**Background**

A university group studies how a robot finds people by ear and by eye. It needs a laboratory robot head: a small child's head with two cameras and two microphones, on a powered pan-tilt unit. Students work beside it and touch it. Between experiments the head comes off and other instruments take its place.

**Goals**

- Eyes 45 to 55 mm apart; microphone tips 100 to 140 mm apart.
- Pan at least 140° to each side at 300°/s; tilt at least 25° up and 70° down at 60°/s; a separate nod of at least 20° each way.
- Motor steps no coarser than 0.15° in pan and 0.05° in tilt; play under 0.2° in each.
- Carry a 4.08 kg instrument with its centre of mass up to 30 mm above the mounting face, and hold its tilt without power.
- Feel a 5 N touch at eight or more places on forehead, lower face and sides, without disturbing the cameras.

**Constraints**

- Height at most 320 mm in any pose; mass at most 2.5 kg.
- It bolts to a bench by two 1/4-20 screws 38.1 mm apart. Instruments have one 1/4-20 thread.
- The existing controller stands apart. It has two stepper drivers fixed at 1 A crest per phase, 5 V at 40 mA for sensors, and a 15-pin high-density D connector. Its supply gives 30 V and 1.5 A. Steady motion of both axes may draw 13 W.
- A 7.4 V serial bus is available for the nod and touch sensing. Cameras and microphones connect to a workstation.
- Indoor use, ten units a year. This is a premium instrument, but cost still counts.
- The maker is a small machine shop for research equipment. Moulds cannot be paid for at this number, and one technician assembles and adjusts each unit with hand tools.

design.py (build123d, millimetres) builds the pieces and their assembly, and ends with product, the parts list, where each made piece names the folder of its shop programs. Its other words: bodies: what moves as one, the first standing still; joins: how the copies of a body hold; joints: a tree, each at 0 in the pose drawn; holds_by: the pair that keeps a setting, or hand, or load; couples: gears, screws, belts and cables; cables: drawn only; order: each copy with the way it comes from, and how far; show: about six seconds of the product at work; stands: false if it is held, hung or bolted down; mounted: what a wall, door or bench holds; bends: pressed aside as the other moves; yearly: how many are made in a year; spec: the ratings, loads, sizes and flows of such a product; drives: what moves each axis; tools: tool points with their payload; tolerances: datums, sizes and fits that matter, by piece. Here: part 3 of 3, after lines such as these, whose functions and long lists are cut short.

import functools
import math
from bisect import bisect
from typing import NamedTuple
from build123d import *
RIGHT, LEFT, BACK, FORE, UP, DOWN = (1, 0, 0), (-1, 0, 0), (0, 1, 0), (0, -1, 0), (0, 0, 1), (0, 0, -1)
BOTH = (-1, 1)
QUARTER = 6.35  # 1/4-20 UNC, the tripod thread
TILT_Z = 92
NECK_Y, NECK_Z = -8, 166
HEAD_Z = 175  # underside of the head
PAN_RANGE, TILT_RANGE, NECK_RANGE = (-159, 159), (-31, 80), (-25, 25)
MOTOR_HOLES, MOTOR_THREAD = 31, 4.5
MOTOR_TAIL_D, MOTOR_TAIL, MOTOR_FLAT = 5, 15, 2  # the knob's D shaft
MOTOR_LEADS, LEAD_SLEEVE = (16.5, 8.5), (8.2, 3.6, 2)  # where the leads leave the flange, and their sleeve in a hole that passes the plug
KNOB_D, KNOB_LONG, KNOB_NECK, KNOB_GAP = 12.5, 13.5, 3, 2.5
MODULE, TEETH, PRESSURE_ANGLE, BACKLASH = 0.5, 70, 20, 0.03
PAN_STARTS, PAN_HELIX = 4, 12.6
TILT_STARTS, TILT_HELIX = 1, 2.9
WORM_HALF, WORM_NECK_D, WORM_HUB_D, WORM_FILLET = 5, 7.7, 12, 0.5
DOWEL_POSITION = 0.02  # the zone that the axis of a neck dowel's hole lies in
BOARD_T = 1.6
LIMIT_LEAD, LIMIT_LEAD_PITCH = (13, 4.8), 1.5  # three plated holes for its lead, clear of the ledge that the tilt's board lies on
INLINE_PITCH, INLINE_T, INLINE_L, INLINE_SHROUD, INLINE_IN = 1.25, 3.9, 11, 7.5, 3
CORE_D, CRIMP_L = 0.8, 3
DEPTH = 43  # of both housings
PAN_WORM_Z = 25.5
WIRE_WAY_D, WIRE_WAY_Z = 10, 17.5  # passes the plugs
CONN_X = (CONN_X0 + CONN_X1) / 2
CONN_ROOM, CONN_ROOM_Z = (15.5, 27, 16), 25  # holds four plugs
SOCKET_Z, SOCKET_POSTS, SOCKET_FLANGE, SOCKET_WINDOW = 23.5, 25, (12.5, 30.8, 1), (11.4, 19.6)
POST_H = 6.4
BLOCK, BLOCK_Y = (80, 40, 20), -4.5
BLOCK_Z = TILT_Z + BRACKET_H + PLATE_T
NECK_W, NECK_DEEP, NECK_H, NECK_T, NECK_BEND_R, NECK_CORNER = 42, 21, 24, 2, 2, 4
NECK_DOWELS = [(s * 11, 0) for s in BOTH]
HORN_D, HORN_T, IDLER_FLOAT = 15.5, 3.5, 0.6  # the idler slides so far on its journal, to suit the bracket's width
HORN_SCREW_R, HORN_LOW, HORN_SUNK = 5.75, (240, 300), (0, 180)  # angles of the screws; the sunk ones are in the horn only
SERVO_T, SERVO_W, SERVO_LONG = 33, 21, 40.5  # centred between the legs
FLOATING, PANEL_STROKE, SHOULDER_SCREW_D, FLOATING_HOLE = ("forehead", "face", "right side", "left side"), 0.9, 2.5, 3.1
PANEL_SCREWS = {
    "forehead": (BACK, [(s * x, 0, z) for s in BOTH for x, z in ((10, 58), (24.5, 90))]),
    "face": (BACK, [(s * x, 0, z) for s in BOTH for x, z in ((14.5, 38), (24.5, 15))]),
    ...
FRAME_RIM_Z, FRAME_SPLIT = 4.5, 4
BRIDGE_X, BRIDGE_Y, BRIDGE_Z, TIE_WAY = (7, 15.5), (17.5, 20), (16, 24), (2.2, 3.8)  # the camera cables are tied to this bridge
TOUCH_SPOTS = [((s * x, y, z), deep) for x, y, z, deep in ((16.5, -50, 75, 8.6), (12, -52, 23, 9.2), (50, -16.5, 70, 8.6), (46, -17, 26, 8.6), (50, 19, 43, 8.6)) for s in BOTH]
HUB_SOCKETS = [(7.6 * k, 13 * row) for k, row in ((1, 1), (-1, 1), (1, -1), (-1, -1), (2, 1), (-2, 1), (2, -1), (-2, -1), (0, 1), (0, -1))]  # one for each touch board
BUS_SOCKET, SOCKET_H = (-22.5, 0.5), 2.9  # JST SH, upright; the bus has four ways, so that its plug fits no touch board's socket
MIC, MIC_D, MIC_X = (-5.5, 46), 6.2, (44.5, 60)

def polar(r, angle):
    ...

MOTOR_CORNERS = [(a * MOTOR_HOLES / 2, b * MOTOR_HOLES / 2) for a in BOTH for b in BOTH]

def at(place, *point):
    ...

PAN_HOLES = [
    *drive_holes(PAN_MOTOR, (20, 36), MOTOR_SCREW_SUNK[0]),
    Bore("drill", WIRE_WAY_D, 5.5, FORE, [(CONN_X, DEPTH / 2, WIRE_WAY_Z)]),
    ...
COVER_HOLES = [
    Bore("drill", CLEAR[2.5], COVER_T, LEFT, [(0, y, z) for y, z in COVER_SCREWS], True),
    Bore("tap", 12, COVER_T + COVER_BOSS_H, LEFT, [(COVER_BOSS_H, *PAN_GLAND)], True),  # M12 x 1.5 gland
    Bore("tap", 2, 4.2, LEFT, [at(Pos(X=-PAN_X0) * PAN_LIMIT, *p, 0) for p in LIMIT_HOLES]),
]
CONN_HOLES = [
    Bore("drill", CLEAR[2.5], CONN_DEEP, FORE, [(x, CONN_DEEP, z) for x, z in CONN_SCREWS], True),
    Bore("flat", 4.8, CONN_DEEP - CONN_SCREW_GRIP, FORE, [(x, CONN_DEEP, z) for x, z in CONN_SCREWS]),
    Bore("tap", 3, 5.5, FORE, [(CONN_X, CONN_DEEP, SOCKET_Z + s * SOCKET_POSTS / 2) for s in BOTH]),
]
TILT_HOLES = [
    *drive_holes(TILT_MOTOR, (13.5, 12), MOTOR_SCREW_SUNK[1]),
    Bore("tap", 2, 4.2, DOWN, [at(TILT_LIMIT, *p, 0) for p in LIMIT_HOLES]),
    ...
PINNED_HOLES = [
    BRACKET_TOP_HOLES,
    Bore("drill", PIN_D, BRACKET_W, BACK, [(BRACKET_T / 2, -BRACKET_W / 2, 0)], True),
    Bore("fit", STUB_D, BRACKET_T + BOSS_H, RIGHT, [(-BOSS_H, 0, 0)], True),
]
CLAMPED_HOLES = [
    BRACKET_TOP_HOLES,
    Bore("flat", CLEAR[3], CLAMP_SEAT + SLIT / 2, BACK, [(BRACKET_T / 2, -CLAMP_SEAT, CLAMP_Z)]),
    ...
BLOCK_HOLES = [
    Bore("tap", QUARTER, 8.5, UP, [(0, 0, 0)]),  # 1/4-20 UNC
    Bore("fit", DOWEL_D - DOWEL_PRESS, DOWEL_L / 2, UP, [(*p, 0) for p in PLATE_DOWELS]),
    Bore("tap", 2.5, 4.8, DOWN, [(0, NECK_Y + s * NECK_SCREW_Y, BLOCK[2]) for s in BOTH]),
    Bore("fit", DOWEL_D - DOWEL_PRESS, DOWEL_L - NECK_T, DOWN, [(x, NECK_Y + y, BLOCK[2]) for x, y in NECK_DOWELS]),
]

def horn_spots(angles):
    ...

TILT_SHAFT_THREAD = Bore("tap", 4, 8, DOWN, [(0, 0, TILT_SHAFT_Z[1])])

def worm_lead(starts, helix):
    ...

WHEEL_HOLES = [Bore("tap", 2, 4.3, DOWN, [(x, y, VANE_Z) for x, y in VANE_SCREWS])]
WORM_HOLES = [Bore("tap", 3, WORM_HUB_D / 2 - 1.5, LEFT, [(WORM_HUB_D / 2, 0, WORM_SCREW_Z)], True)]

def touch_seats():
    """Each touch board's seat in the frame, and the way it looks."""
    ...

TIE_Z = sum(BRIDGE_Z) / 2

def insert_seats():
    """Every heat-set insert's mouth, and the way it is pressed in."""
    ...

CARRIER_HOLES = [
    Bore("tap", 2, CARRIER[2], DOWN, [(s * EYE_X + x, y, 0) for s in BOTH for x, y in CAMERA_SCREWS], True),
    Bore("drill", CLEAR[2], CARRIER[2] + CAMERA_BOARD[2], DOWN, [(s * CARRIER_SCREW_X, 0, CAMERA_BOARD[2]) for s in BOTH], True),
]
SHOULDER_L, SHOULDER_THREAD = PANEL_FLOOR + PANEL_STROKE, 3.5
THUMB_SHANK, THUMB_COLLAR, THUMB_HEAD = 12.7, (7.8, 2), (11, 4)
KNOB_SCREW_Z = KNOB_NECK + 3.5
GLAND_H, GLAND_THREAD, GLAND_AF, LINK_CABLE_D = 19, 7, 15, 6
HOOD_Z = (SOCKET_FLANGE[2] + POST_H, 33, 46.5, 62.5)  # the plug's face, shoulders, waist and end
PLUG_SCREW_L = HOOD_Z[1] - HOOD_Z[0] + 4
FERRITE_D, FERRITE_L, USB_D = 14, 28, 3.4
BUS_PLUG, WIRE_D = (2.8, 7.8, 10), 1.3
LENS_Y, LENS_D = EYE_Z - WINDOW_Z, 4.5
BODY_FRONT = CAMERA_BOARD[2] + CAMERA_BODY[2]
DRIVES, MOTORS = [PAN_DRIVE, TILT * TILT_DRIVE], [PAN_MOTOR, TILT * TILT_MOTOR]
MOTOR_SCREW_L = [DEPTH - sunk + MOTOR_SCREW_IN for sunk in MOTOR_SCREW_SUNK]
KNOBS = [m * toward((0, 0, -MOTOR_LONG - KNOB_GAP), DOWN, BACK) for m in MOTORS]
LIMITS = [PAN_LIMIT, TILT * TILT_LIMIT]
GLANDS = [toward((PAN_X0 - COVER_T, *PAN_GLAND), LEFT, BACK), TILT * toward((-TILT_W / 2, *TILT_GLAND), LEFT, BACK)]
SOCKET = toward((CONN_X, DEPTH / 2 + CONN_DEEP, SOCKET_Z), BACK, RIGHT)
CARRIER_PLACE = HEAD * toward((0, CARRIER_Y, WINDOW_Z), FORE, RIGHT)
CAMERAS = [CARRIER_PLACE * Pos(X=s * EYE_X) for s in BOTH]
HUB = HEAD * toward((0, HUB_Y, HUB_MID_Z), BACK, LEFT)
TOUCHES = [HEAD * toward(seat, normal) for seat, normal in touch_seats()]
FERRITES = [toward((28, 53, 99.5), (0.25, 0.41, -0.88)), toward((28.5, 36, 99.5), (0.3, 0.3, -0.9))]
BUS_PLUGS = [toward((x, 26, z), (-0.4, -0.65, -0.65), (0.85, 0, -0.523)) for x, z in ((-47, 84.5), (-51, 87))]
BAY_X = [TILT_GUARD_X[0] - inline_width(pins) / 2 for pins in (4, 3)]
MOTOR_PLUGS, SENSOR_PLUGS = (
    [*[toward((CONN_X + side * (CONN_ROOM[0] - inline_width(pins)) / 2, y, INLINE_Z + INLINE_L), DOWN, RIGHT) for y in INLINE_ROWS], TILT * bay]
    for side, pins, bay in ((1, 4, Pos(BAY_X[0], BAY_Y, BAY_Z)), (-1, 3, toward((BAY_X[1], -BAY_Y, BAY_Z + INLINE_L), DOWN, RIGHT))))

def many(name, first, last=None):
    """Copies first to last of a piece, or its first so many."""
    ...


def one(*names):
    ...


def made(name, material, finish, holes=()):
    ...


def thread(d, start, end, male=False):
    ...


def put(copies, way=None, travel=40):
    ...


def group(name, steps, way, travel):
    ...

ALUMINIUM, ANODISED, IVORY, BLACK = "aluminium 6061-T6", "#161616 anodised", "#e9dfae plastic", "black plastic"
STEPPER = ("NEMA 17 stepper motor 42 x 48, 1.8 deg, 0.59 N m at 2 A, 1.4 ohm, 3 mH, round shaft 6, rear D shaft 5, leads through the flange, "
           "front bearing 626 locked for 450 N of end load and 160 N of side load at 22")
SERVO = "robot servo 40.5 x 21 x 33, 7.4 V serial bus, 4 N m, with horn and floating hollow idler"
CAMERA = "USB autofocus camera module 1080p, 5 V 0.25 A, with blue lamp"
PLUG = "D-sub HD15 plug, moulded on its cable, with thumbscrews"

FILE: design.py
FLANGED_BEARING = "flanged ball bearing MF148ZZ 8 x 14 x 4"
INLINE = "keyed wire-to-wire {}, pitch 1.25, {} pins, 1 A, crimped on its lead"
GREASED = "greased with PTFE worm-gear grease"
PANELS = [f"{name.capitalize()} panel" for name in PANEL_SCREWS]

SCREWS = {  # those in metal go in with threadlocker
    "Cover screw": "ISO4762 M2.5x6", "Connector screw": "ISO4762 M2.5x20", "Knob screw": "ISO4026 M3x4", "Horn screw": "ISO7380 M2.5x5", "Sunk horn screw": "ISO10642 M2.5x5",
    "Vane screw": "ISO4762 M2x4", "Limit board screw": "ISO4762 M2x5", "Cap screw": "ISO4762 M2.5x8", "Clamp screw": "ISO4762 M3x10",
    "Preload screw": "ISO7380 M4x8", "Plate screw": "ISO4762 M3x10", "Neck screw": "ISO4762 M2.5x6", "Frame screw": "ISO4762 M2x8",
    "Servo screw": "ISO4762 M2x6", "Carrier screw": "ISO4762 M2x8", "Camera screw": "ISO4762 M2x5", "Hub screw": "ISO4762 M2x5", "Panel screw": "ISO7045 M2x5",
}
PIECES = {
    **made("Pan housing", ALUMINIUM, ANODISED, PAN_HOLES),
    **made("Pan cover", ALUMINIUM, ANODISED, COVER_HOLES),
    **made("Connector housing", ALUMINIUM, ANODISED, CONN_HOLES),
    **made("Tilt housing", ALUMINIUM, ANODISED, TILT_HOLES),
    **made("Tilt cap", ALUMINIUM, ANODISED),
    **made("Pinned bracket", ALUMINIUM, ANODISED, PINNED_HOLES),
    **made("Clamped bracket", ALUMINIUM, ANODISED, CLAMPED_HOLES),
    **made("Payload plate", ALUMINIUM, ANODISED),
    **made("Adapter block", ALUMINIUM, "aluminium", BLOCK_HOLES),
    **made("Camera carrier", ALUMINIUM, "aluminium", CARRIER_HOLES),
    **made("Neck bracket", "structural steel S355", "blackened steel"),
    **made("Pan shaft", "stainless steel 420", "stainless steel"),
    **made("Tilt shaft", "stainless steel 420", "stainless steel", [TILT_SHAFT_THREAD]),
    **made("Pan spacer", "stainless steel 420", "stainless steel"),
    **made("Tilt spacer", "stainless steel 420", "stainless steel"),
    **made("Pan guard", "PA12", "white plastic"),
    **made("Tilt guard", "PA12", "white plastic"),
    **made("Pan worm", "case-hardening steel 16MnCr5", f"polished steel, {GREASED}", WORM_HOLES),
    **made("Tilt worm", "case-hardening steel 16MnCr5", f"polished steel, {GREASED}", WORM_HOLES),
    **made("Pan wheel", "phosphor bronze", f"bronze, {GREASED}", WHEEL_HOLES),
    **made("Tilt wheel", "phosphor bronze", f"bronze, {GREASED}", WHEEL_HOLES),
    **made("Pan vane", "stainless steel 304", "stainless steel"),
    **made("Tilt vane", "stainless steel 304", "stainless steel"),
    **made("Limit board", "FR4", "green"),
    **made("Hub board", "FR4", "green"),
    **made("Touch board", "FR4", "green"),
    **made("Foam ring", "foam", "dark grey foam"),
    **made("Front frame", "PA12", IVORY),
    **made("Rear frame", "PA12", IVORY),
    **{name: entry for piece in PANELS for name, entry in made(piece, "ABS", IVORY).items()},
    **{name: {"bought": size, "finish": "blackened steel"} for name, size in SCREWS.items()},
    **{name: {"bought": "hardened dowel pin 3 m6 x 10, steel, ISO 8734", "material": "hardened steel, 60 HRC", "finish": "ground steel", "grams": 0.55} for name in ("Stop dowel", "Stop peg", "Block dowel", "Neck dowel")},
    # Stock screws, ground shorter so that they stay off the floor of the motor's threads
    **{f"{axis} motor screw": {"bought": f"button head socket screw M3, shortened to {long:g}", "material": "steel", "finish": "blackened steel", "grams": 2.7,
                               "threads": [thread(3, (0, 0, 17 - long), (0, 0, -long), True)]} for axis, long in zip(("Pan", "Tilt"), MOTOR_SCREW_L)},
    **{name: {"bought": f"cone-point set screw ISO 4027 M{d} x {long}, 45H", "material": "steel", "finish": "blackened steel", "grams": grams, "threads": [thread(d, (0, 0, 0), (0, 0, d / 2 - long), True)]}
       for name, d, long, grams in (("Worm screw", 3, 4, 0.12), ("Pan set screw", 4, 8, 0.5))},
    "Shoulder screw": {"bought": "socket shoulder screw M2, shoulder 2.5 x 2.5", "material": "steel", "finish": "blackened steel", "grams": 0.3,
                       "threads": [thread(2, (0, 0, -SHOULDER_L), (0, 0, -SHOULDER_L - SHOULDER_THREAD), True)]},
    **{f"{lead} {half}": {"bought": INLINE.format(half, pins), "material": "PA66", "finish": "white plastic", "grams": 0.12} for lead, pins in (("Motor", 4), ("Sensor", 3)) for half in ("socket", "plug")},
    "Insert": {"bought": "INSERT M2x4"},
    "Pan seal": {"bought": "ORING 18x1.8", "material": "rubber NBR"},
    "Tilt seal": {"bought": "ORING 16x1.8", "material": "rubber NBR"},
    "Plain bearing outer": {"bought": "BEARING 688"},
    "Plain bearing inner": {"bought": "BEARING 688"},
    "Flanged bearing outer": {"bought": FLANGED_BEARING, "material": "bearing steel 100Cr6", "finish": "steel", "grams": 1.6},
    "Flanged bearing inner": {"bought": FLANGED_BEARING, "material": "bearing steel 100Cr6", "finish": "steel", "grams": 0.8},
    "Shim": {"bought": "bearing shim ring 8 x 10 x 0.3", "material": "steel", "finish": "steel", "grams": 0.07},
    "Circlip": {"bought": "shaft circlip DIN 471 8 x 0.8, groove 7.6 x 0.9", "material": "spring steel", "finish": "blackened spring steel", "grams": 0.2, "flexible": True},
    "Wheel key": {"bought": "parallel key DIN6885 A 2 x 2 x 12, steel C45", "material": "steel C45", "finish": "steel", "grams": 0.36},
    "Bracket pin": {"bought": "slotted spring pin ISO 8752 2 x 16, heavy duty, 2.82 kN", "material": "spring steel", "finish": "oiled spring steel", "grams": 0.24, "flexible": True},
    "Preload washer": {"bought": "large washer ISO7093 M4, 12 x 1", "material": "steel", "finish": "blackened steel", "grams": 0.77},
    "Payload screw": {"bought": "knurled thumb screw 1/4-20 x 1/2, with collar and spanner flats 10", "material": "steel", "finish": "blackened steel", "grams": 7, "threads": [thread(QUARTER, (0, 0, 0), (0, 0, -THUMB_SHANK), True)]},
    "Motor stator": {"bought": STEPPER, "material": "laminated steel", "finish": "black paint", "grams": 295, "threads": [thread(3, (*p, 0), (*p, -MOTOR_THREAD)) for p in MOTOR_CORNERS]},
    "Motor rotor": {"bought": STEPPER, "material": "steel", "finish": "ground steel", "grams": 75},
    "Knob": {"bought": "fluted knob 12.5 x 16.5 with brass insert, for a 5 mm shaft", "material": "ABS", "finish": BLACK, "grams": 2.5, "threads": [thread(3, (KNOB_D / 2, 0, KNOB_SCREW_Z), (MOTOR_TAIL_D / 2, 0, KNOB_SCREW_Z))]},
    "Gland": {"bought": "cable gland M12 x 1.5, cable 3.5 to 7 mm, nylon", "material": "PA6", "finish": BLACK, "grams": 4, "threads": [thread(12, (0, 0, 0), (0, 0, -GLAND_THREAD), True)]},
    "Socket": {"bought": "D-sub HD15 panel socket with crimp contacts, 3 A", "material": "steel", "finish": "nickel", "grams": 7},
    "Jack post": {"bought": "D-sub jack post M3, hexagon 4.8 x 6.4", "material": "brass", "finish": "nickel", "grams": 1, "threads": [thread(3, (0, 0, 0), (0, 0, -5.5), True), thread(3, (0, 0, POST_H), (0, 0, POST_H - 5))]},
    "Plug shell": {"bought": PLUG, "material": "brass", "finish": "gold", "grams": 1.2},
    "Plug hood": {"bought": PLUG, "material": "PVC", "finish": BLACK, "grams": 20},
    "Plug screw": {"bought": "D-sub thumbscrew M3 with moulded grip", "material": "steel", "finish": BLACK, "grams": 2.2, "threads": [thread(3, (0, 0, 5 - PLUG_SCREW_L), (0, 0, -PLUG_SCREW_L), True)]},
    "Optical switch": {"bought": "slotted optical switch Vishay TCPT1300X01, surface mount, 5.5 x 4 x 4, gap 3, 5 V 17 mA", "material": "PPS-GF40", "finish": BLACK, "grams": 0.1},
    "Servo case": {"bought": SERVO, "material": "PA6-GF30", "finish": BLACK, "grams": 59},
    **{name: {"bought": SERVO, "material": "aluminium", "finish": ANODISED, "grams": 1.5, "threads": [thread(2.5, (*p, 0), (*p, HORN_T)) for p in horn_spots(angles)]}
       for name, angles in (("Servo horn", HORN_LOW + HORN_SUNK), ("Servo idler", HORN_LOW))},
    "Lead sleeve": {"bought": "slit rubber cable sleeve 3.6 x 8.2 x 2", "material": "silicone", "finish": "black rubber", "grams": 0.1},
    "Cable tie": {"bought": "cable tie 2.5 x 100, nylon, 80 N", "material": "PA66", "finish": "white plastic", "grams": 0.3, "flexible": True},
    "Camera module": {"bought": CAMERA, "material": "FR4", "finish": BLACK, "grams": 6},
    "Camera lens": {"bought": CAMERA, "material": "glass", "finish": "#10141c glass", "grams": 0.05},
    "Camera lamp": {"bought": CAMERA, "material": "acrylic", "finish": "#1f5cff plastic", "grams": 0.05},
    "Microphone": {"bought": "earphone-style condenser microphone 6.2 x 15.5, on its lead", "material": "ABS", "finish": BLACK, "grams": 1},
    "Microphone sleeve": {"bought": "rubber sleeve 6 x 8.6 x 4.5", "material": "silicone", "finish": "white rubber", "grams": 0.15},
    "Ferrite": {"bought": "ferrite sleeve 14 x 28, moulded on the USB cable", "material": "ferrite", "finish": BLACK, "grams": 12},
    "Bus plug": {"bought": "servo plug, 3 pins, keyed, on its lead", "material": "PA6", "finish": BLACK, "grams": 0.4},
}

SEAT_COUNT = len(insert_seats())
INSERTS = [(f"Insert-{k}", "Front frame-1" if seat.Y < FRAME_SPLIT + 0.1 else "Rear frame-1", way) for k, (seat, way) in enumerate(insert_seats(), 1)]
PANEL_OF = {name: f"{name.capitalize()} panel-1" for name in PANEL_SCREWS}
INLINE_PAIRS = [[f"{lead} socket-{k}", f"{lead} plug-{k}"] for k in (1, 2, 3) for lead in ("Motor", "Sensor")]
TOUCH_PANELS = ["forehead", "forehead", "face", "face", *["right side", "left side"] * 3]
TOUCH_FRAMES = ["Front frame-1" if seat.Y < FRAME_SPLIT else "Rear frame-1" for seat, _ in touch_seats()]

# Ferrites and bus plugs only hang on their cables; each is listed with the link that it mostly follows
BODIES = {
    "base": one("Pan housing"),
    "pan rotor": ["Motor rotor-1", "Pan worm-1", "Worm screw-1", "Knob-1", "Knob screw-1"],
    "turret": [
        *one("Tilt housing", "Tilt cap", "Tilt guard", "Pan shaft", "Pan spacer", "Pan wheel", "Pan vane", "Wheel key", "Plain bearing inner", "Flanged bearing inner", "Shim", "Circlip"),
        "Stop dowel-2", "Gland-2", "Lead sleeve-2", "Motor stator-2", "Limit board-2", "Optical switch-2", *many("Tilt motor screw", 4), *many("Limit board screw", 3, 4), *many("Vane screw", 2),
        *many("Flanged bearing outer", 2, 3), *many("Pan set screw", 2), *many("Stop peg", 2), *many("Cap screw", 4), *many("Tilt seal", 2), *many("Ferrite", 2), *INLINE_PAIRS[4], *INLINE_PAIRS[5]],
    "tilt rotor": ["Motor rotor-2", "Tilt worm-1", "Worm screw-2", "Knob-2", "Knob screw-2"],
    "cradle": [
        *one("Tilt shaft", "Tilt spacer", "Tilt wheel", "Tilt vane", "Pinned bracket", "Bracket pin", "Clamped bracket", "Clamp screw", "Preload washer", "Preload screw", "Payload plate",
             "Payload screw", "Adapter block", "Neck bracket", "Servo horn", "Servo idler"), *many("Block dowel", 2), *many("Neck dowel", 2), *many("Sunk horn screw", 2),
        "Wheel key-2", *many("Vane screw", 3, 4), *many("Flanged bearing inner", 2, 3), *many("Plate screw", 4), *many("Neck screw", 2), *many("Horn screw", 4), *many("Bus plug", 2)],
    "head": [
        *one("Front frame", "Rear frame", "Servo case", "Camera carrier", "Cable tie", "Hub board"), *[copy for name, copy in PANEL_OF.items() if name not in FLOATING], *many("Insert", SEAT_COUNT),
        *many("Panel screw", 4 * (len(PANELS) - len(FLOATING))), *many("Shoulder screw", 4 * len(FLOATING)),
        *[copy for name in ("Carrier screw", "Camera module", "Camera lens", "Camera lamp", "Microphone", "Microphone sleeve") for copy in many(name, 2)],
        *[copy for name in ("Frame screw", "Servo screw", "Camera screw", "Hub screw") for copy in many(name, 4)],
        *many("Touch board", len(TOUCH_SPOTS)), *many("Foam ring", len(TOUCH_SPOTS))],
    **{name: [PANEL_OF[name]] for name in FLOATING},
}

JOINS = [
    ["Plain bearing outer-1", "Pan housing-1", "press"], ["Flanged bearing outer-1", "Pan housing-1", "press"],
    *[[copy, "Tilt housing-1", "press"] for copy in (*many("Flanged bearing outer", 2, 3), *many("Stop peg", 2), "Stop dowel-2")],
    ["Plain bearing inner-1", "Pan shaft-1", "press"], ["Flanged bearing inner-1", "Pan shaft-1", "press"],  # push fits, held by collar and circlip
    ["Lead sleeve-1", "Pan housing-1", "press"], ["Lead sleeve-2", "Tilt housing-1", "press"],
    ["Stop dowel-1", "Pan housing-1", "press"], *[[copy, "Adapter block-1", "press"] for copy in (*many("Block dowel", 2), *many("Neck dowel", 2))],
    *[join for k, axis in ((1, "Pan"), (2, "Tilt")) for join in (
        [f"{axis} wheel-1", f"{axis} shaft-1", "press"], [f"Wheel key-{k}", f"{axis} shaft-1", "press"],
        [f"{axis} worm-1", f"Motor rotor-{k}", "glue"])],  # retaining compound over the whole bore; the set screw's cone places the worm
    ["Bracket pin-1", "Pinned bracket-1", "press"], ["Bracket pin-1", "Tilt shaft-1", "press"],
    ["Clamped bracket-1", "Tilt shaft-1", "clamp"],  # once it is tight, the slit is filled with silicone where it crosses the seal
    ["Cable tie-1", "Rear frame-1", "tie"],
    *[[f"Optical switch-{k}", f"Limit board-{k}", "solder"] for k in (1, 2)],
    *[[plug, socket, "press"] for socket, plug in INLINE_PAIRS],
    *[[copy, half, "press"] for copy, half, _ in INSERTS],  # knurled, and set with heat
    *[[copy, "Front frame-1", "press"] for copy in many("Microphone sleeve", 2)],
    *[[f"Microphone-{k}", f"Microphone sleeve-{k}", "press"] for k in (1, 2)],
    # On double-sided tape, so that sockets and touch boards can be peeled off and unplugged
    *[[socket, "Connector housing-1" if k < 4 else "Tilt guard-1", "glue"] for k, (socket, _) in enumerate(INLINE_PAIRS)],
    *[join for k, half in enumerate(TOUCH_FRAMES, 1) for join in ([f"Touch board-{k}", half, "glue"], [f"Foam ring-{k}", f"Touch board-{k}", "glue"])],
]


def back_along(way):
    return tuple(-v for v in way)


def limit_steps(k, axis, way):
    return [*group(f"{axis} limit board", [put([f"Limit board-{k}"]), put([f"Optical switch-{k}"], way, 10)], way, 40), put(many("Limit board screw", 2 * k - 1, 2 * k), way, 40)]


def wheel_steps(k, axis):
    along_hub = tuple(DRIVES[k - 1].z_axis.direction)
    return [put([f"{axis} wheel-1"]), put([f"{axis} vane-1"], along_hub, 10), put(many("Vane screw", 2 * k - 1, 2 * k), along_hub, 10)]


def shaft_steps(k, axis, way):
    """The shaft, with its key, comes through the empty bearing seat."""
    return group(f"{axis} shaft", [put([f"{axis} shaft-1"]), put([f"Wheel key-{k}"], tuple(DRIVES[k - 1].x_axis.direction), 10)], way, 65)


def motor_steps(k, axis, opening, lead):
    """The worm is screwed into the greased wheel. The motor is pushed toward the wheel until the play is gone at the tightest tooth,
    and only then are its screws tightened, to 1 N m: their friction, 950 N, holds the setting against 160 N at most."""
    steps = [put([f"Motor stator-{k}", f"Motor rotor-{k}"]), put([f"{axis} worm-1"], FORE, 30), put([f"Knob-{k}"], BACK, 20), put([f"Worm screw-{k}"], opening, 10),
             put([f"Knob screw-{k}"], tuple(KNOBS[k - 1].x_axis.direction), 10)]
    screwed_in = {"put": [f"@{axis} motor"], "path": [[0, 2 * WORM_HALF + 1, 0], [0, 25, 0]], "lead": lead, "at": list(at(MOTORS[k - 1], 0, 0, 0))}
    return [put([f"Lead sleeve-{k}"], BACK, 10), {"group": f"{axis} motor", "steps": steps}, screwed_in, put(many(f"{axis} motor screw", 4), FORE, 55)]


def bearing(name, k, way):
    return put([f"{name} bearing {ring_}-{k}" for ring_ in ("outer", "inner")], way, 35)


def plug_steps(k, way):
    """Each pair is mated outside, on the slack of its leads, and then laid in."""
    return [step for name, pairs in (("Motor", MOTOR_PLUGS), ("Sensor", SENSOR_PLUGS))
            for step in group(f"{name} pair {k}", [put([f"{name} socket-{k}"]), put([f"{name} plug-{k}"], tuple(pairs[k - 1].z_axis.direction), 10)], way, 25)]


def touch_steps(half):
    """Each board's lead is plugged in first, and passed through the hole under it."""
    return [put([f"{name}-{k}"], tuple(normal), 15) for k, (_, normal) in enumerate(touch_seats(), 1) if TOUCH_FRAMES[k - 1] == half for name in ("Touch board", "Foam ring")]


def panel_screws(name):
    alike = [other for other in PANEL_SCREWS if (other in FLOATING) == (name in FLOATING)]
    return many("Shoulder screw" if name in FLOATING else "Panel screw", 4 * alike.index(name) + 1, 4 * alike.index(name) + 4)


def insert_steps(half):
    ways = [way for way in (BACK, FORE, RIGHT, LEFT, DOWN) if any(h == half and w == way for _, h, w in INSERTS)]
    return [put([copy for copy, h, w in INSERTS if h == half and w == way], back_along(way), 30) for way in ways]


HEAD_STEPS = [
    put(one("Front frame")), *insert_steps("Front frame-1"),
    *group("cameras", [put(one("Camera carrier")), *[put([f"Camera {part}-{k}" for part in ("module", "lens", "lamp")], FORE, 10) for k in (1, 2)], put(many("Camera screw", 4), FORE, 20)], BACK, 55),
    put(many("Carrier screw", 2), BACK, 40),
    put(one("Servo case", "Servo horn", "Servo idler"), BACK, 35), put(many("Servo screw", 4), BACK, 35),
    put(one("Hub board"), BACK, 30), put(many("Hub screw", 4), BACK, 30), *touch_steps("Front frame-1"),
    # All leads are plugged into the hub and the camera cables are tied while the halves lie open side by side.
    *group("rear frame", [put(one("Rear frame")), *insert_steps("Rear frame-1"), *touch_steps("Rear frame-1"), {"put": one("Cable tie"), "in_place": "tied"}], BACK, 15),
    put(many("Frame screw", 4), BACK, 40),
    *[put([f"Microphone sleeve-{k}"], way, 15) for k, way in ((1, LEFT), (2, RIGHT))],
    *[step for name, (way, _) in PANEL_SCREWS.items() for step in (put([PANEL_OF[name]], back_along(way), 45), put(panel_screws(name), back_along(way), 20))],
    *[put([f"Microphone-{k}"], way, 15) for k, way in ((1, LEFT), (2, RIGHT))],
]

ORDER = [
    put(one("Pan housing")), put(one("Stop dowel"), UP, 10),
    *group("Pan wheel", [*wheel_steps(1, "Pan"), put(one("Pan guard"), DOWN, 25)], LEFT, 50), *shaft_steps(1, "Pan", UP),
    bearing("Plain", 1, UP), bearing("Flanged", 1, DOWN), put(one("Shim"), DOWN, 10), put(one("Circlip"), DOWN, 10),
    *motor_steps(1, "Pan", LEFT, worm_lead(PAN_STARTS, PAN_HELIX)),
    *group("pan cover", [put(one("Pan cover")), *limit_steps(1, "Pan", RIGHT), put(one("Gland"), LEFT, 15)], LEFT, 20), put(many("Cover screw", 4), LEFT, 15),
    *group("connector", [
        put(one("Connector housing")), put(one("Socket"), BACK, 15), put(many("Jack post", 2), BACK, 15), *plug_steps(2, FORE), *plug_steps(1, FORE)], BACK, 30),
    put(many("Connector screw", 2), BACK, 35),
    put(one("Pan spacer"), UP, 30), put(one("Pan seal"), UP, 20),
    *group("tilt housing", [
        put(one("Tilt housing")), put(["Stop dowel-2"], DOWN, 15), put(many("Stop peg", 2), LEFT, 10), put(["Gland-2"], LEFT, 15),
        *limit_steps(2, "Tilt", UP), put(one("Tilt guard"), UP, 50), *group("Tilt wheel", wheel_steps(2, "Tilt"), UP, 50), *shaft_steps(2, "Tilt", LEFT),
        put(one("Tilt spacer"), RIGHT, 25), bearing("Flanged", 2, LEFT), bearing("Flanged", 3, RIGHT),
        *motor_steps(2, "Tilt", UP, worm_lead(TILT_STARTS, TILT_HELIX)),
        *plug_steps(3, UP), put(one("Tilt cap"), UP, 15), put(many("Cap screw", 4), UP, 15)], UP, 25),
    put(["Pan set screw-1"], LEFT, 25), put(["Pan set screw-2"], RIGHT, 25),
    put(["Tilt seal-1"], LEFT, 15), put(one("Pinned bracket"), LEFT, 15), put(one("Bracket pin"), FORE, 35),  # driven with the bracket's back on an anvil
    put(["Tilt seal-2"], RIGHT, 15), put(one("Clamped bracket"), RIGHT, 15), put(one("Preload washer"), RIGHT, 10), put(one("Preload screw"), RIGHT, 15),
    *group("plate", [put(one("Payload plate")), put(one("Payload screw"), DOWN, 20)], UP, 15), put(many("Plate screw", 4), UP, 15),
    put(one("Clamp screw"), FORE, 30),  # last, when the plate has drawn both brackets level
    *group("block", [put(one("Adapter block")), put(many("Block dowel", 2), DOWN, 10), put(many("Neck dowel", 2), UP, 10), put(one("Neck bracket"), UP, 10), put(many("Neck screw", 2), UP, 35)], UP, 15),
    *group("head", HEAD_STEPS, UP, 30),
    put(many("Sunk horn screw", 2), RIGHT, 15), put(many("Horn screw", 3, 4), RIGHT, 15), put(many("Horn screw", 2), LEFT, 15),
    put(one("Plug shell", "Plug hood"), BACK, 15), put(many("Plug screw", 2), BACK, 40),
    *[put([copy], RIGHT, 30) for copy in many("Ferrite", 2)], *[put([copy], LEFT, 20) for copy in many("Bus plug", 2)],
]


def cable(d, finish, *stations):
    """Stations are (body, point) or (body, point, direction); without one, the cable runs smoothly between its neighbours."""
    points, through = [Vector(s[1]) for s in stations], []
    for k, (body, _, *way) in enumerate(stations):
        steps = [(b - a).normalized() for a, b in zip(points[max(k - 1, 0):], points[max(k, 1):k + 2])]
        direction = (Vector(way[0]) if way else steps[0] + steps[-1]).normalized()
        through.append([body, [round(v, 2) for v in points[k]], [round(v, 3) for v in direction]])
    return {"d": d, "finish": finish, "through": through}


def lead(cores, across, *stations):
    """Thin wires side by side. across is their spacing in wire diameters, or a list of one for each station."""
    ways = [Vector(way) * CORE_D for way in (across if isinstance(across, list) else [across] * len(stations))]
    return [cable(CORE_D, BLACK, *[(body, Vector(p) + side * (k - (cores - 1) / 2), *way) for side, (body, p, *way) in zip(ways, stations)]) for k in range(cores)]


def on(body, *points):
    return [(body, p) for p in points]


def port(body, place, point, sense=1):
    """A station at point of a placed part, along that part's z."""
    return (body, at(place, *point), place.z_axis.direction * sense)


def touch_lead(k):
    """From under touch board k to its socket on the hub."""
    socket, way = port("head", HUB, (*HUB_SOCKETS[k], BOARD_T + SOCKET_H), -1), [(BOTH[k % 2] * x, y, HEAD_Z + z) for x, y, z in TOUCH_WAYS[k // 2]]
    aside = Vector(way[-1][0] - socket[1][0], 0, way[-1][2] - socket[1][2]).normalized()
    bend = ("head", Vector(socket[1]) + (aside + Vector(BACK)) * 4, -aside)
    return lead(3, RIGHT if k < 4 else (0, 0.75, 0.75), port("head", TOUCHES[k], (0, 0, -SOCKET_H), -1), *on("head", *way), bend, socket)


def into_socket(body, pair):
    return [port(body, pair, (0, 0, z)) for z in (0, CRIMP_L)]


def into_plug(body, pair):
    return [port(body, pair, (0, 0, INLINE_L - z), -1) for z in (0, CRIMP_L)]


def socket_lead(cores, pair, z):
    """From the D-subminiature socket over to a pair in the connector housing."""
    x, y, top = at(pair, 0, 0, 0)
    turn = DEPTH / 2 + CONN_ROOM[2] - 2
    return lead(cores, [RIGHT] * 4 + PINS, port("base", SOCKET, ((x - CONN_X) / 2, SOCKET_Z - z, -8), -1), ("base", ((x + CONN_X) / 2, turn, z + 3), UP), ("base", (x, turn, top), UP),
                ("base", (x, (y + turn) / 2, top + (turn - y) / 2), FORE), *into_socket("base", pair))


def wire_way(pair, z):
    return ("base", ((pair.position.X + CONN_X) / 2, DEPTH / 2 - 1, WIRE_WAY_Z + z), BACK)


def neck_wire(k):
    """One of the six wires that leave the hollow idler, pass round the block and end in the bus plugs."""
    plug, pin = BUS_PLUGS[k // 3], (0, 2.5 * (k % 3 - 1))
    y, z = polar(1.5, math.radians(60 * k))
    fan = k - 2.5
    return cable(WIRE_D, DARK_GREY, ("head", (6 - SERVO_T / 2, NECK_Y + y, NECK_Z + z), LEFT), ("cradle", (-NECK_W / 2 - 1, NECK_Y + y, NECK_Z + z), LEFT),
                 *on("cradle", (-32 - z, NECK_Y - 1 + y, 160.5 + z), (-42 - z, -12 + 1.3 * fan, 152), (-47 - z, -14 + 1.9 * fan, 138), (-45 - z, -6 + fan, 126 + 0.8 * fan),
                     (-37 + y, 13, 122.5 + z), (-36 + y, 30 - z, 116 + z), (-39 + y, 37 + 1.2 * fan, 102)), port("cradle", plug, (*pin, 0)), port("cradle", plug, (*pin, 4)))


def camera_cable(side, ferrite, inside, hanging, beyond):
    tied = (sum(BRIDGE_X) / 2 + BOTH[side] * USB_D / 2, BRIDGE_Y[0] - USB_D / 2, HEAD_Z + TIE_Z)
    return cable(USB_D, "black rubber", port("head", CAMERAS[side], (0, 0, -3), -1), *on("head", *inside), ("head", tied, DOWN), *on("cradle", hanging),
                 port("turret", ferrite, (0, 0, -FERRITE_L / 2)), port("turret", ferrite, (0, 0, FERRITE_L / 2)), *on("base", *beyond))


MIC_LEAD_D, CONTROL_D = 2.2, 9
MIC_SPLICE_D, MIC_SPLICE = 3.2, [("base", point, (0, 1, -1)) for point in ((-26, 99, 68), (-26, 114, 53))]  # shrink sleeve on the right microphone's lead
DARK_GREY, GREY = "#38383a rubber", "#8c8782 rubber"
SLANT, PINS, LIMIT_PINS = (0.75, 0, 0.75), [(INLINE_PITCH / CORE_D, 0, 0)] * 2, (0, LIMIT_LEAD_PITCH / CORE_D, 0)
# Ways of the touch boards' leads (x to either side). The last pair, on the rear half, has a loop that lets it lie beside the front half.
TOUCH_WAYS = [[(12, -27, 78), (9, -20, 94), (7.6, -10, 101.5)], [(8, -30, 29), (7.6, -14, 34), (7.6, -4, 52)], [(33, -8, 73), (24, -3, 83)], [(28, -9, 33), (18, -3, 52)],
              [(31, 16, 46), (23, 26, 56), (22, 28, 72), (14, 20, 82), (10, 5, 80)]]

# Rails. The controller with its supply (30 V DC, 1.5 A, fused; it also runs from 12 V), the head's 7.4 V bus supply (3 A, fused) and the workstation stand apart and are left out.
#   Stop: one latching button with two normally closed poles. One lies in the controller's supply, the other in the head bus's, so it cuts all three drives.
#   Motors, 30 V, 1 A a phase at the crest, fixed by the drivers' sense resistors: the controller's two chopper drivers -> control cable -> socket -> plug -> pan motor (4 cores); -> plug -> link cable -> plug -> tilt motor (4 cores).
#   Sensors, 5 V, 40 mA: the controller -> socket -> plug -> pan limit board (3 cores); -> plug -> link cable -> plug -> tilt limit board (3 cores). Each signal goes to a homing input.
#   Cameras, 5 V, 0.25 A each: a USB port of the workstation for each.
#   Microphones, 4 mA constant current: the workstation's sound input, by a screened lead to each ear.
#   Head bus, 7.4 V, 3 A: bus supply -> stop -> bus plugs -> hollow idler -> neck servo (its own driver and potentiometer) -> hub board; it pulses the ten touch boards' emitters with 3.3 V, 60 mA.
#   The bus plugs hang free until the neck or the touch sensors are wanted.
CABLES = [
    cable(CONTROL_D, "black rubber", port("base", SOCKET, (0, 0, HOOD_Z[3])), *on("base", (CONN_X, 135, 19.5), (CONN_X, 170, 8)), ("base", (CONN_X, 205, CONTROL_D / 2), BACK)),
    cable(LINK_CABLE_D, DARK_GREY, port("base", GLANDS[0], (0, 0, -GLAND_THREAD)), port("base", GLANDS[0], (0, 0, GLAND_H)),
          *on("base", (-75, 5, 8), (-100, -1, 3.5), (-123, -1, 12)), *on("turret", (-133, 1, 38), (-121, 7, 62), (-96, 12, 69)),
          port("turret", GLANDS[1], (0, 0, GLAND_H), -1), port("turret", GLANDS[1], (0, 0, -GLAND_THREAD), -1)),
    # Under the pan guard and through the wire way: motor lead, limit board's lead and the link cable's cores
    *lead(4, [UP, UP, UP, SLANT, RIGHT, *PINS], port("base", MOTORS[0], (*MOTOR_LEADS, -2)), port("base", MOTORS[0], (*MOTOR_LEADS, 2)), ("base", (2, 16.2, 17.5), LEFT),
          ("base", (-4.5, 16.2, 18.2), LEFT), wire_way(MOTOR_PLUGS[0], 0), *into_plug("base", MOTOR_PLUGS[0])),
    *lead(3, [LIMIT_PINS, BACK, RIGHT, RIGHT, RIGHT, *PINS], port("base", LIMITS[0], (*LIMIT_LEAD, BOARD_T)), ("base", (-11, -14, 17.5)),
          *[("base", (-11, y, 13.4), BACK) for y in (-9, 7)], wire_way(SENSOR_PLUGS[0], 0), *into_plug("base", SENSOR_PLUGS[0])),
    *[core for cores, pair, y in ((4, MOTOR_PLUGS[1], 0.8), (3, SENSOR_PLUGS[1], -0.8)) for core in lead(
        cores, [UP, RIGHT, RIGHT, *PINS], port("base", GLANDS[0], (-y, 0, -GLAND_THREAD), -1), wire_way(pair, -1.5), ("base", (pair.position.X, 25.5, WIRE_WAY_Z - 0.5), BACK), *into_plug("base", pair))],
    *[core for cores, pairs in ((4, MOTOR_PLUGS), (3, SENSOR_PLUGS)) for pair, z in zip(pairs, (22, 25)) for core in socket_lead(cores, pair, z)],
    # Behind the tilt guard: motor lead, limit board's lead and the link cable's cores
    *lead(4, [RIGHT] * 5 + PINS, port("turret", MOTORS[1], (*MOTOR_LEADS, -2)), port("turret", MOTORS[1], (*MOTOR_LEADS, 2)),
          *[("turret", (BAY_X[0], 16, TILT_Z + z), UP) for z in (-2.5, 6)], ("turret", (BAY_X[0], 13.5, TILT_Z + 8.5), FORE), *into_plug("turret", MOTOR_PLUGS[2])),
    *lead(3, [LIMIT_PINS, BACK, BACK, *PINS], port("turret", LIMITS[1], (*LIMIT_LEAD, 0), -1), ("turret", (0, -13.5, TILT_Z - 21), LEFT), ("turret", (-9, -12.5, TILT_Z - 16), UP),
          *into_plug("turret", SENSOR_PLUGS[2])),
    *lead(4, [BACK, BACK, *PINS], port("turret", GLANDS[1], (0, 0.8, -GLAND_THREAD), -1), ("turret", (-9.8, 11.5, TILT_Z - 15), UP), *into_socket("turret", MOTOR_PLUGS[2])),
    *lead(3, [BACK, BACK, RIGHT, RIGHT, *PINS], port("turret", GLANDS[1], (0, -0.8, -GLAND_THREAD), -1), ("turret", (-9.8, 8, TILT_Z - 15), UP), ("turret", (BAY_X[1], 7.7, TILT_Z), UP),
          ("turret", (BAY_X[1], -4, TILT_Z + 9.8), FORE), *into_socket("turret", SENSOR_PLUGS[2])),
    # Inside the head: the touch boards' leads and the hub's
    *[core for k in range(len(TOUCHES)) for core in touch_lead(k)],
    *lead(3, RIGHT, port("head", HUB, (*BUS_SOCKET, BOARD_T + SOCKET_H)), *on("head", (20, 1, HEAD_Z + 70), (13, -3, HEAD_Z + 40)), ("head", (12, NECK_Y, NECK_Z + SERVO_LONG - SERVO_W / 2), DOWN)),
    *[neck_wire(k) for k in range(6)],
    # The cables to the workstation end on the bench
    camera_cable(0, FERRITES[0], [(-17, -4, 221), (3, 11.5, 211)], (11.5, 25, 153), [(37, 76, 59), (53, 112, 29), (69, 148, 8), (82, 190, USB_D / 2)]),
    camera_cable(1, FERRITES[1], [(21, -2, 220)], (19, 24, 150), [(44, 56, 64), (62, 88, 43), (93, 120, 22), (122, 145, 7), (152, 172, USB_D / 2)]),
    cable(MIC_LEAD_D, GREY, ("head", (-57, MIC[0] + 2, HEAD_Z + MIC[1] - 1), (0, 1, -0.6)), *on("head", (-56.5, 7, 210), (-54, 21, 188)), *on("cradle", (-48, 41, 154)),
          *on("base", (-43, 58, 121), (-30, 80, 90)), *MIC_SPLICE, *on("base", (-28, 165, 12), (-32, 215, MIC_LEAD_D / 2))),
    cable(MIC_SPLICE_D, BLACK, *MIC_SPLICE),
    cable(MIC_LEAD_D, GREY, ("head", (57, MIC[0] + 2, HEAD_Z + MIC[1] - 1), (0, 1, -0.6)), *on("head", (58, 7, 210), (59, 23, 183)), *on("cradle", (55, 45, 147)),
          *on("base", (44, 69, 106), (33, 101, 70), (20, 155, 18), (14, 205, MIC_LEAD_D / 2))),
]

product = {
    "name": "Robot head on a pan-tilt unit",
    "yearly": 10,  # research equipment, made to order
    "pieces": PIECES,
    "bodies": BODIES,
    "joins": JOINS,

    "joints": [
        {"name": "pan", "type": "hinge", "on": "base", "moves": "turret", "at": [0, 0, PAN_WORM_Z], "axis": list(UP), "range": list(PAN_RANGE)},
        {"name": "tilt", "type": "hinge", "on": "turret", "moves": "cradle", "at": [0, 0, TILT_Z], "axis": list(RIGHT), "range": list(TILT_RANGE)},
        {"name": "neck", "type": "hinge", "on": "cradle", "moves": "head", "at": [0, NECK_Y, NECK_Z], "axis": list(RIGHT), "range": list(NECK_RANGE)},
        {"name": "pan rotor", "type": "hinge", "on": "base", "moves": "pan rotor", "at": list(at(MOTORS[0], 0, 0, 0)), "axis": list(BACK)},
        {"name": "tilt rotor", "type": "hinge", "on": "turret", "moves": "tilt rotor", "at": list(at(MOTORS[1], 0, 0, 0)), "axis": list(BACK)},
        *[{"name": f"{name} touch", "type": "slide", "on": "head", "moves": name, "at": list(at(TOUCHES[k - 1], 0, 0, 0)), "axis": list(PANEL_SCREWS[name][0]), "range": [0, PANEL_STROKE],
           "holds_by": [f"Foam ring-{k}", PANEL_OF[name]]} for name in FLOATING for k in [TOUCH_PANELS.index(name) + 1]],
    ],
    "bends": [[f"Foam ring-{k}", PANEL_OF[name]] for k, name in enumerate(TOUCH_PANELS, 1)],
    "couples": [
        {"follows": "pan rotor", "drive": "pan", "ratio": -TEETH / PAN_STARTS, "between": one("Pan worm", "Pan wheel")},
        {"follows": "tilt rotor", "drive": "tilt", "ratio": -TEETH / TILT_STARTS, "between": one("Tilt worm", "Tilt wheel")},
    ],
    # In grease (friction 0.08) the worms pass 70% (pan) and 35% (tilt): rated torque takes 0.12 N m of either stepper.
    # The drivers' 1 A limits the torque: a blocked stepper slips at 0.21 N m, which is the peak of both axes, and thrusts 290 N on its front bearing.
    # At 875 rpm the winding makes 19 V and takes 1 A from 25 V, so on 30 V the rated torques hold up to the speeds listed; on 12 V, up to half of them.
    # Both axes at top speed draw 13 W with the rated payload, and 26 W of the supply's 45 W while both give their rated torque.
    "drives": [
        {"joint": "pan", "by": ["Motor stator-1", "Motor rotor-1"], "rated": 1.5, "peak": 2.5, "speed": 300},
        {"joint": "tilt", "by": ["Motor stator-2", "Motor rotor-2"], "rated": 3, "peak": 5, "speed": 60},
        {"joint": "neck", "by": one("Servo case", "Servo horn"), "rated": 1.3, "peak": 4, "speed": 300},
    ],
    "tools": [{"on": "Payload plate-1", "at": [0, 0, BLOCK_Z], "payload_kg": 4.08}, {"on": "Camera carrier-1", "at": list(at(CARRIER_PLACE, 0, LENS_Y, BODY_FRONT)), "payload_kg": 0}],
    # The neck's two dowels have little room, so their holes are closely placed in both pieces.
    "tolerances": {
        "Adapter block": {"features": [{"at": [x, NECK_Y + y, BLOCK[2] - NECK_T], "position": DOWEL_POSITION} for x, y in NECK_DOWELS]},
        "Neck bracket": {"features": [{"at": [*p, NECK_T / 2], "position": DOWEL_POSITION} for p in NECK_DOWELS]},
    },
    "cables": CABLES,
    "order": ORDER,
    "stands": False,
    "mounted": ["Pan housing-1"],  # for use it is bolted to the bench from below by its 1/4-20 threads
    "show": [
        {"light": True, "seconds": 0.4},
        {"move": {"pan": 85, "tilt": -20}, "seconds": 1.2},
        {"move": {"pan": 70, "tilt": -12}, "seconds": 0.5},
        {"move": {"pan": -85, "tilt": 45}, "seconds": 1.8},
        {"move": {"neck": -20}, "seconds": 0.5},
        {"move": {"pan": 0, "tilt": 0, "neck": 10}, "seconds": 1.2},
        {"move": {"neck": 0}, "seconds": 0.4},
    ],
    "spec": {"grams": 1900, "volts": 30, "watts": 13, "mates": [["Pan housing-1", "1/4-20"]]},
}
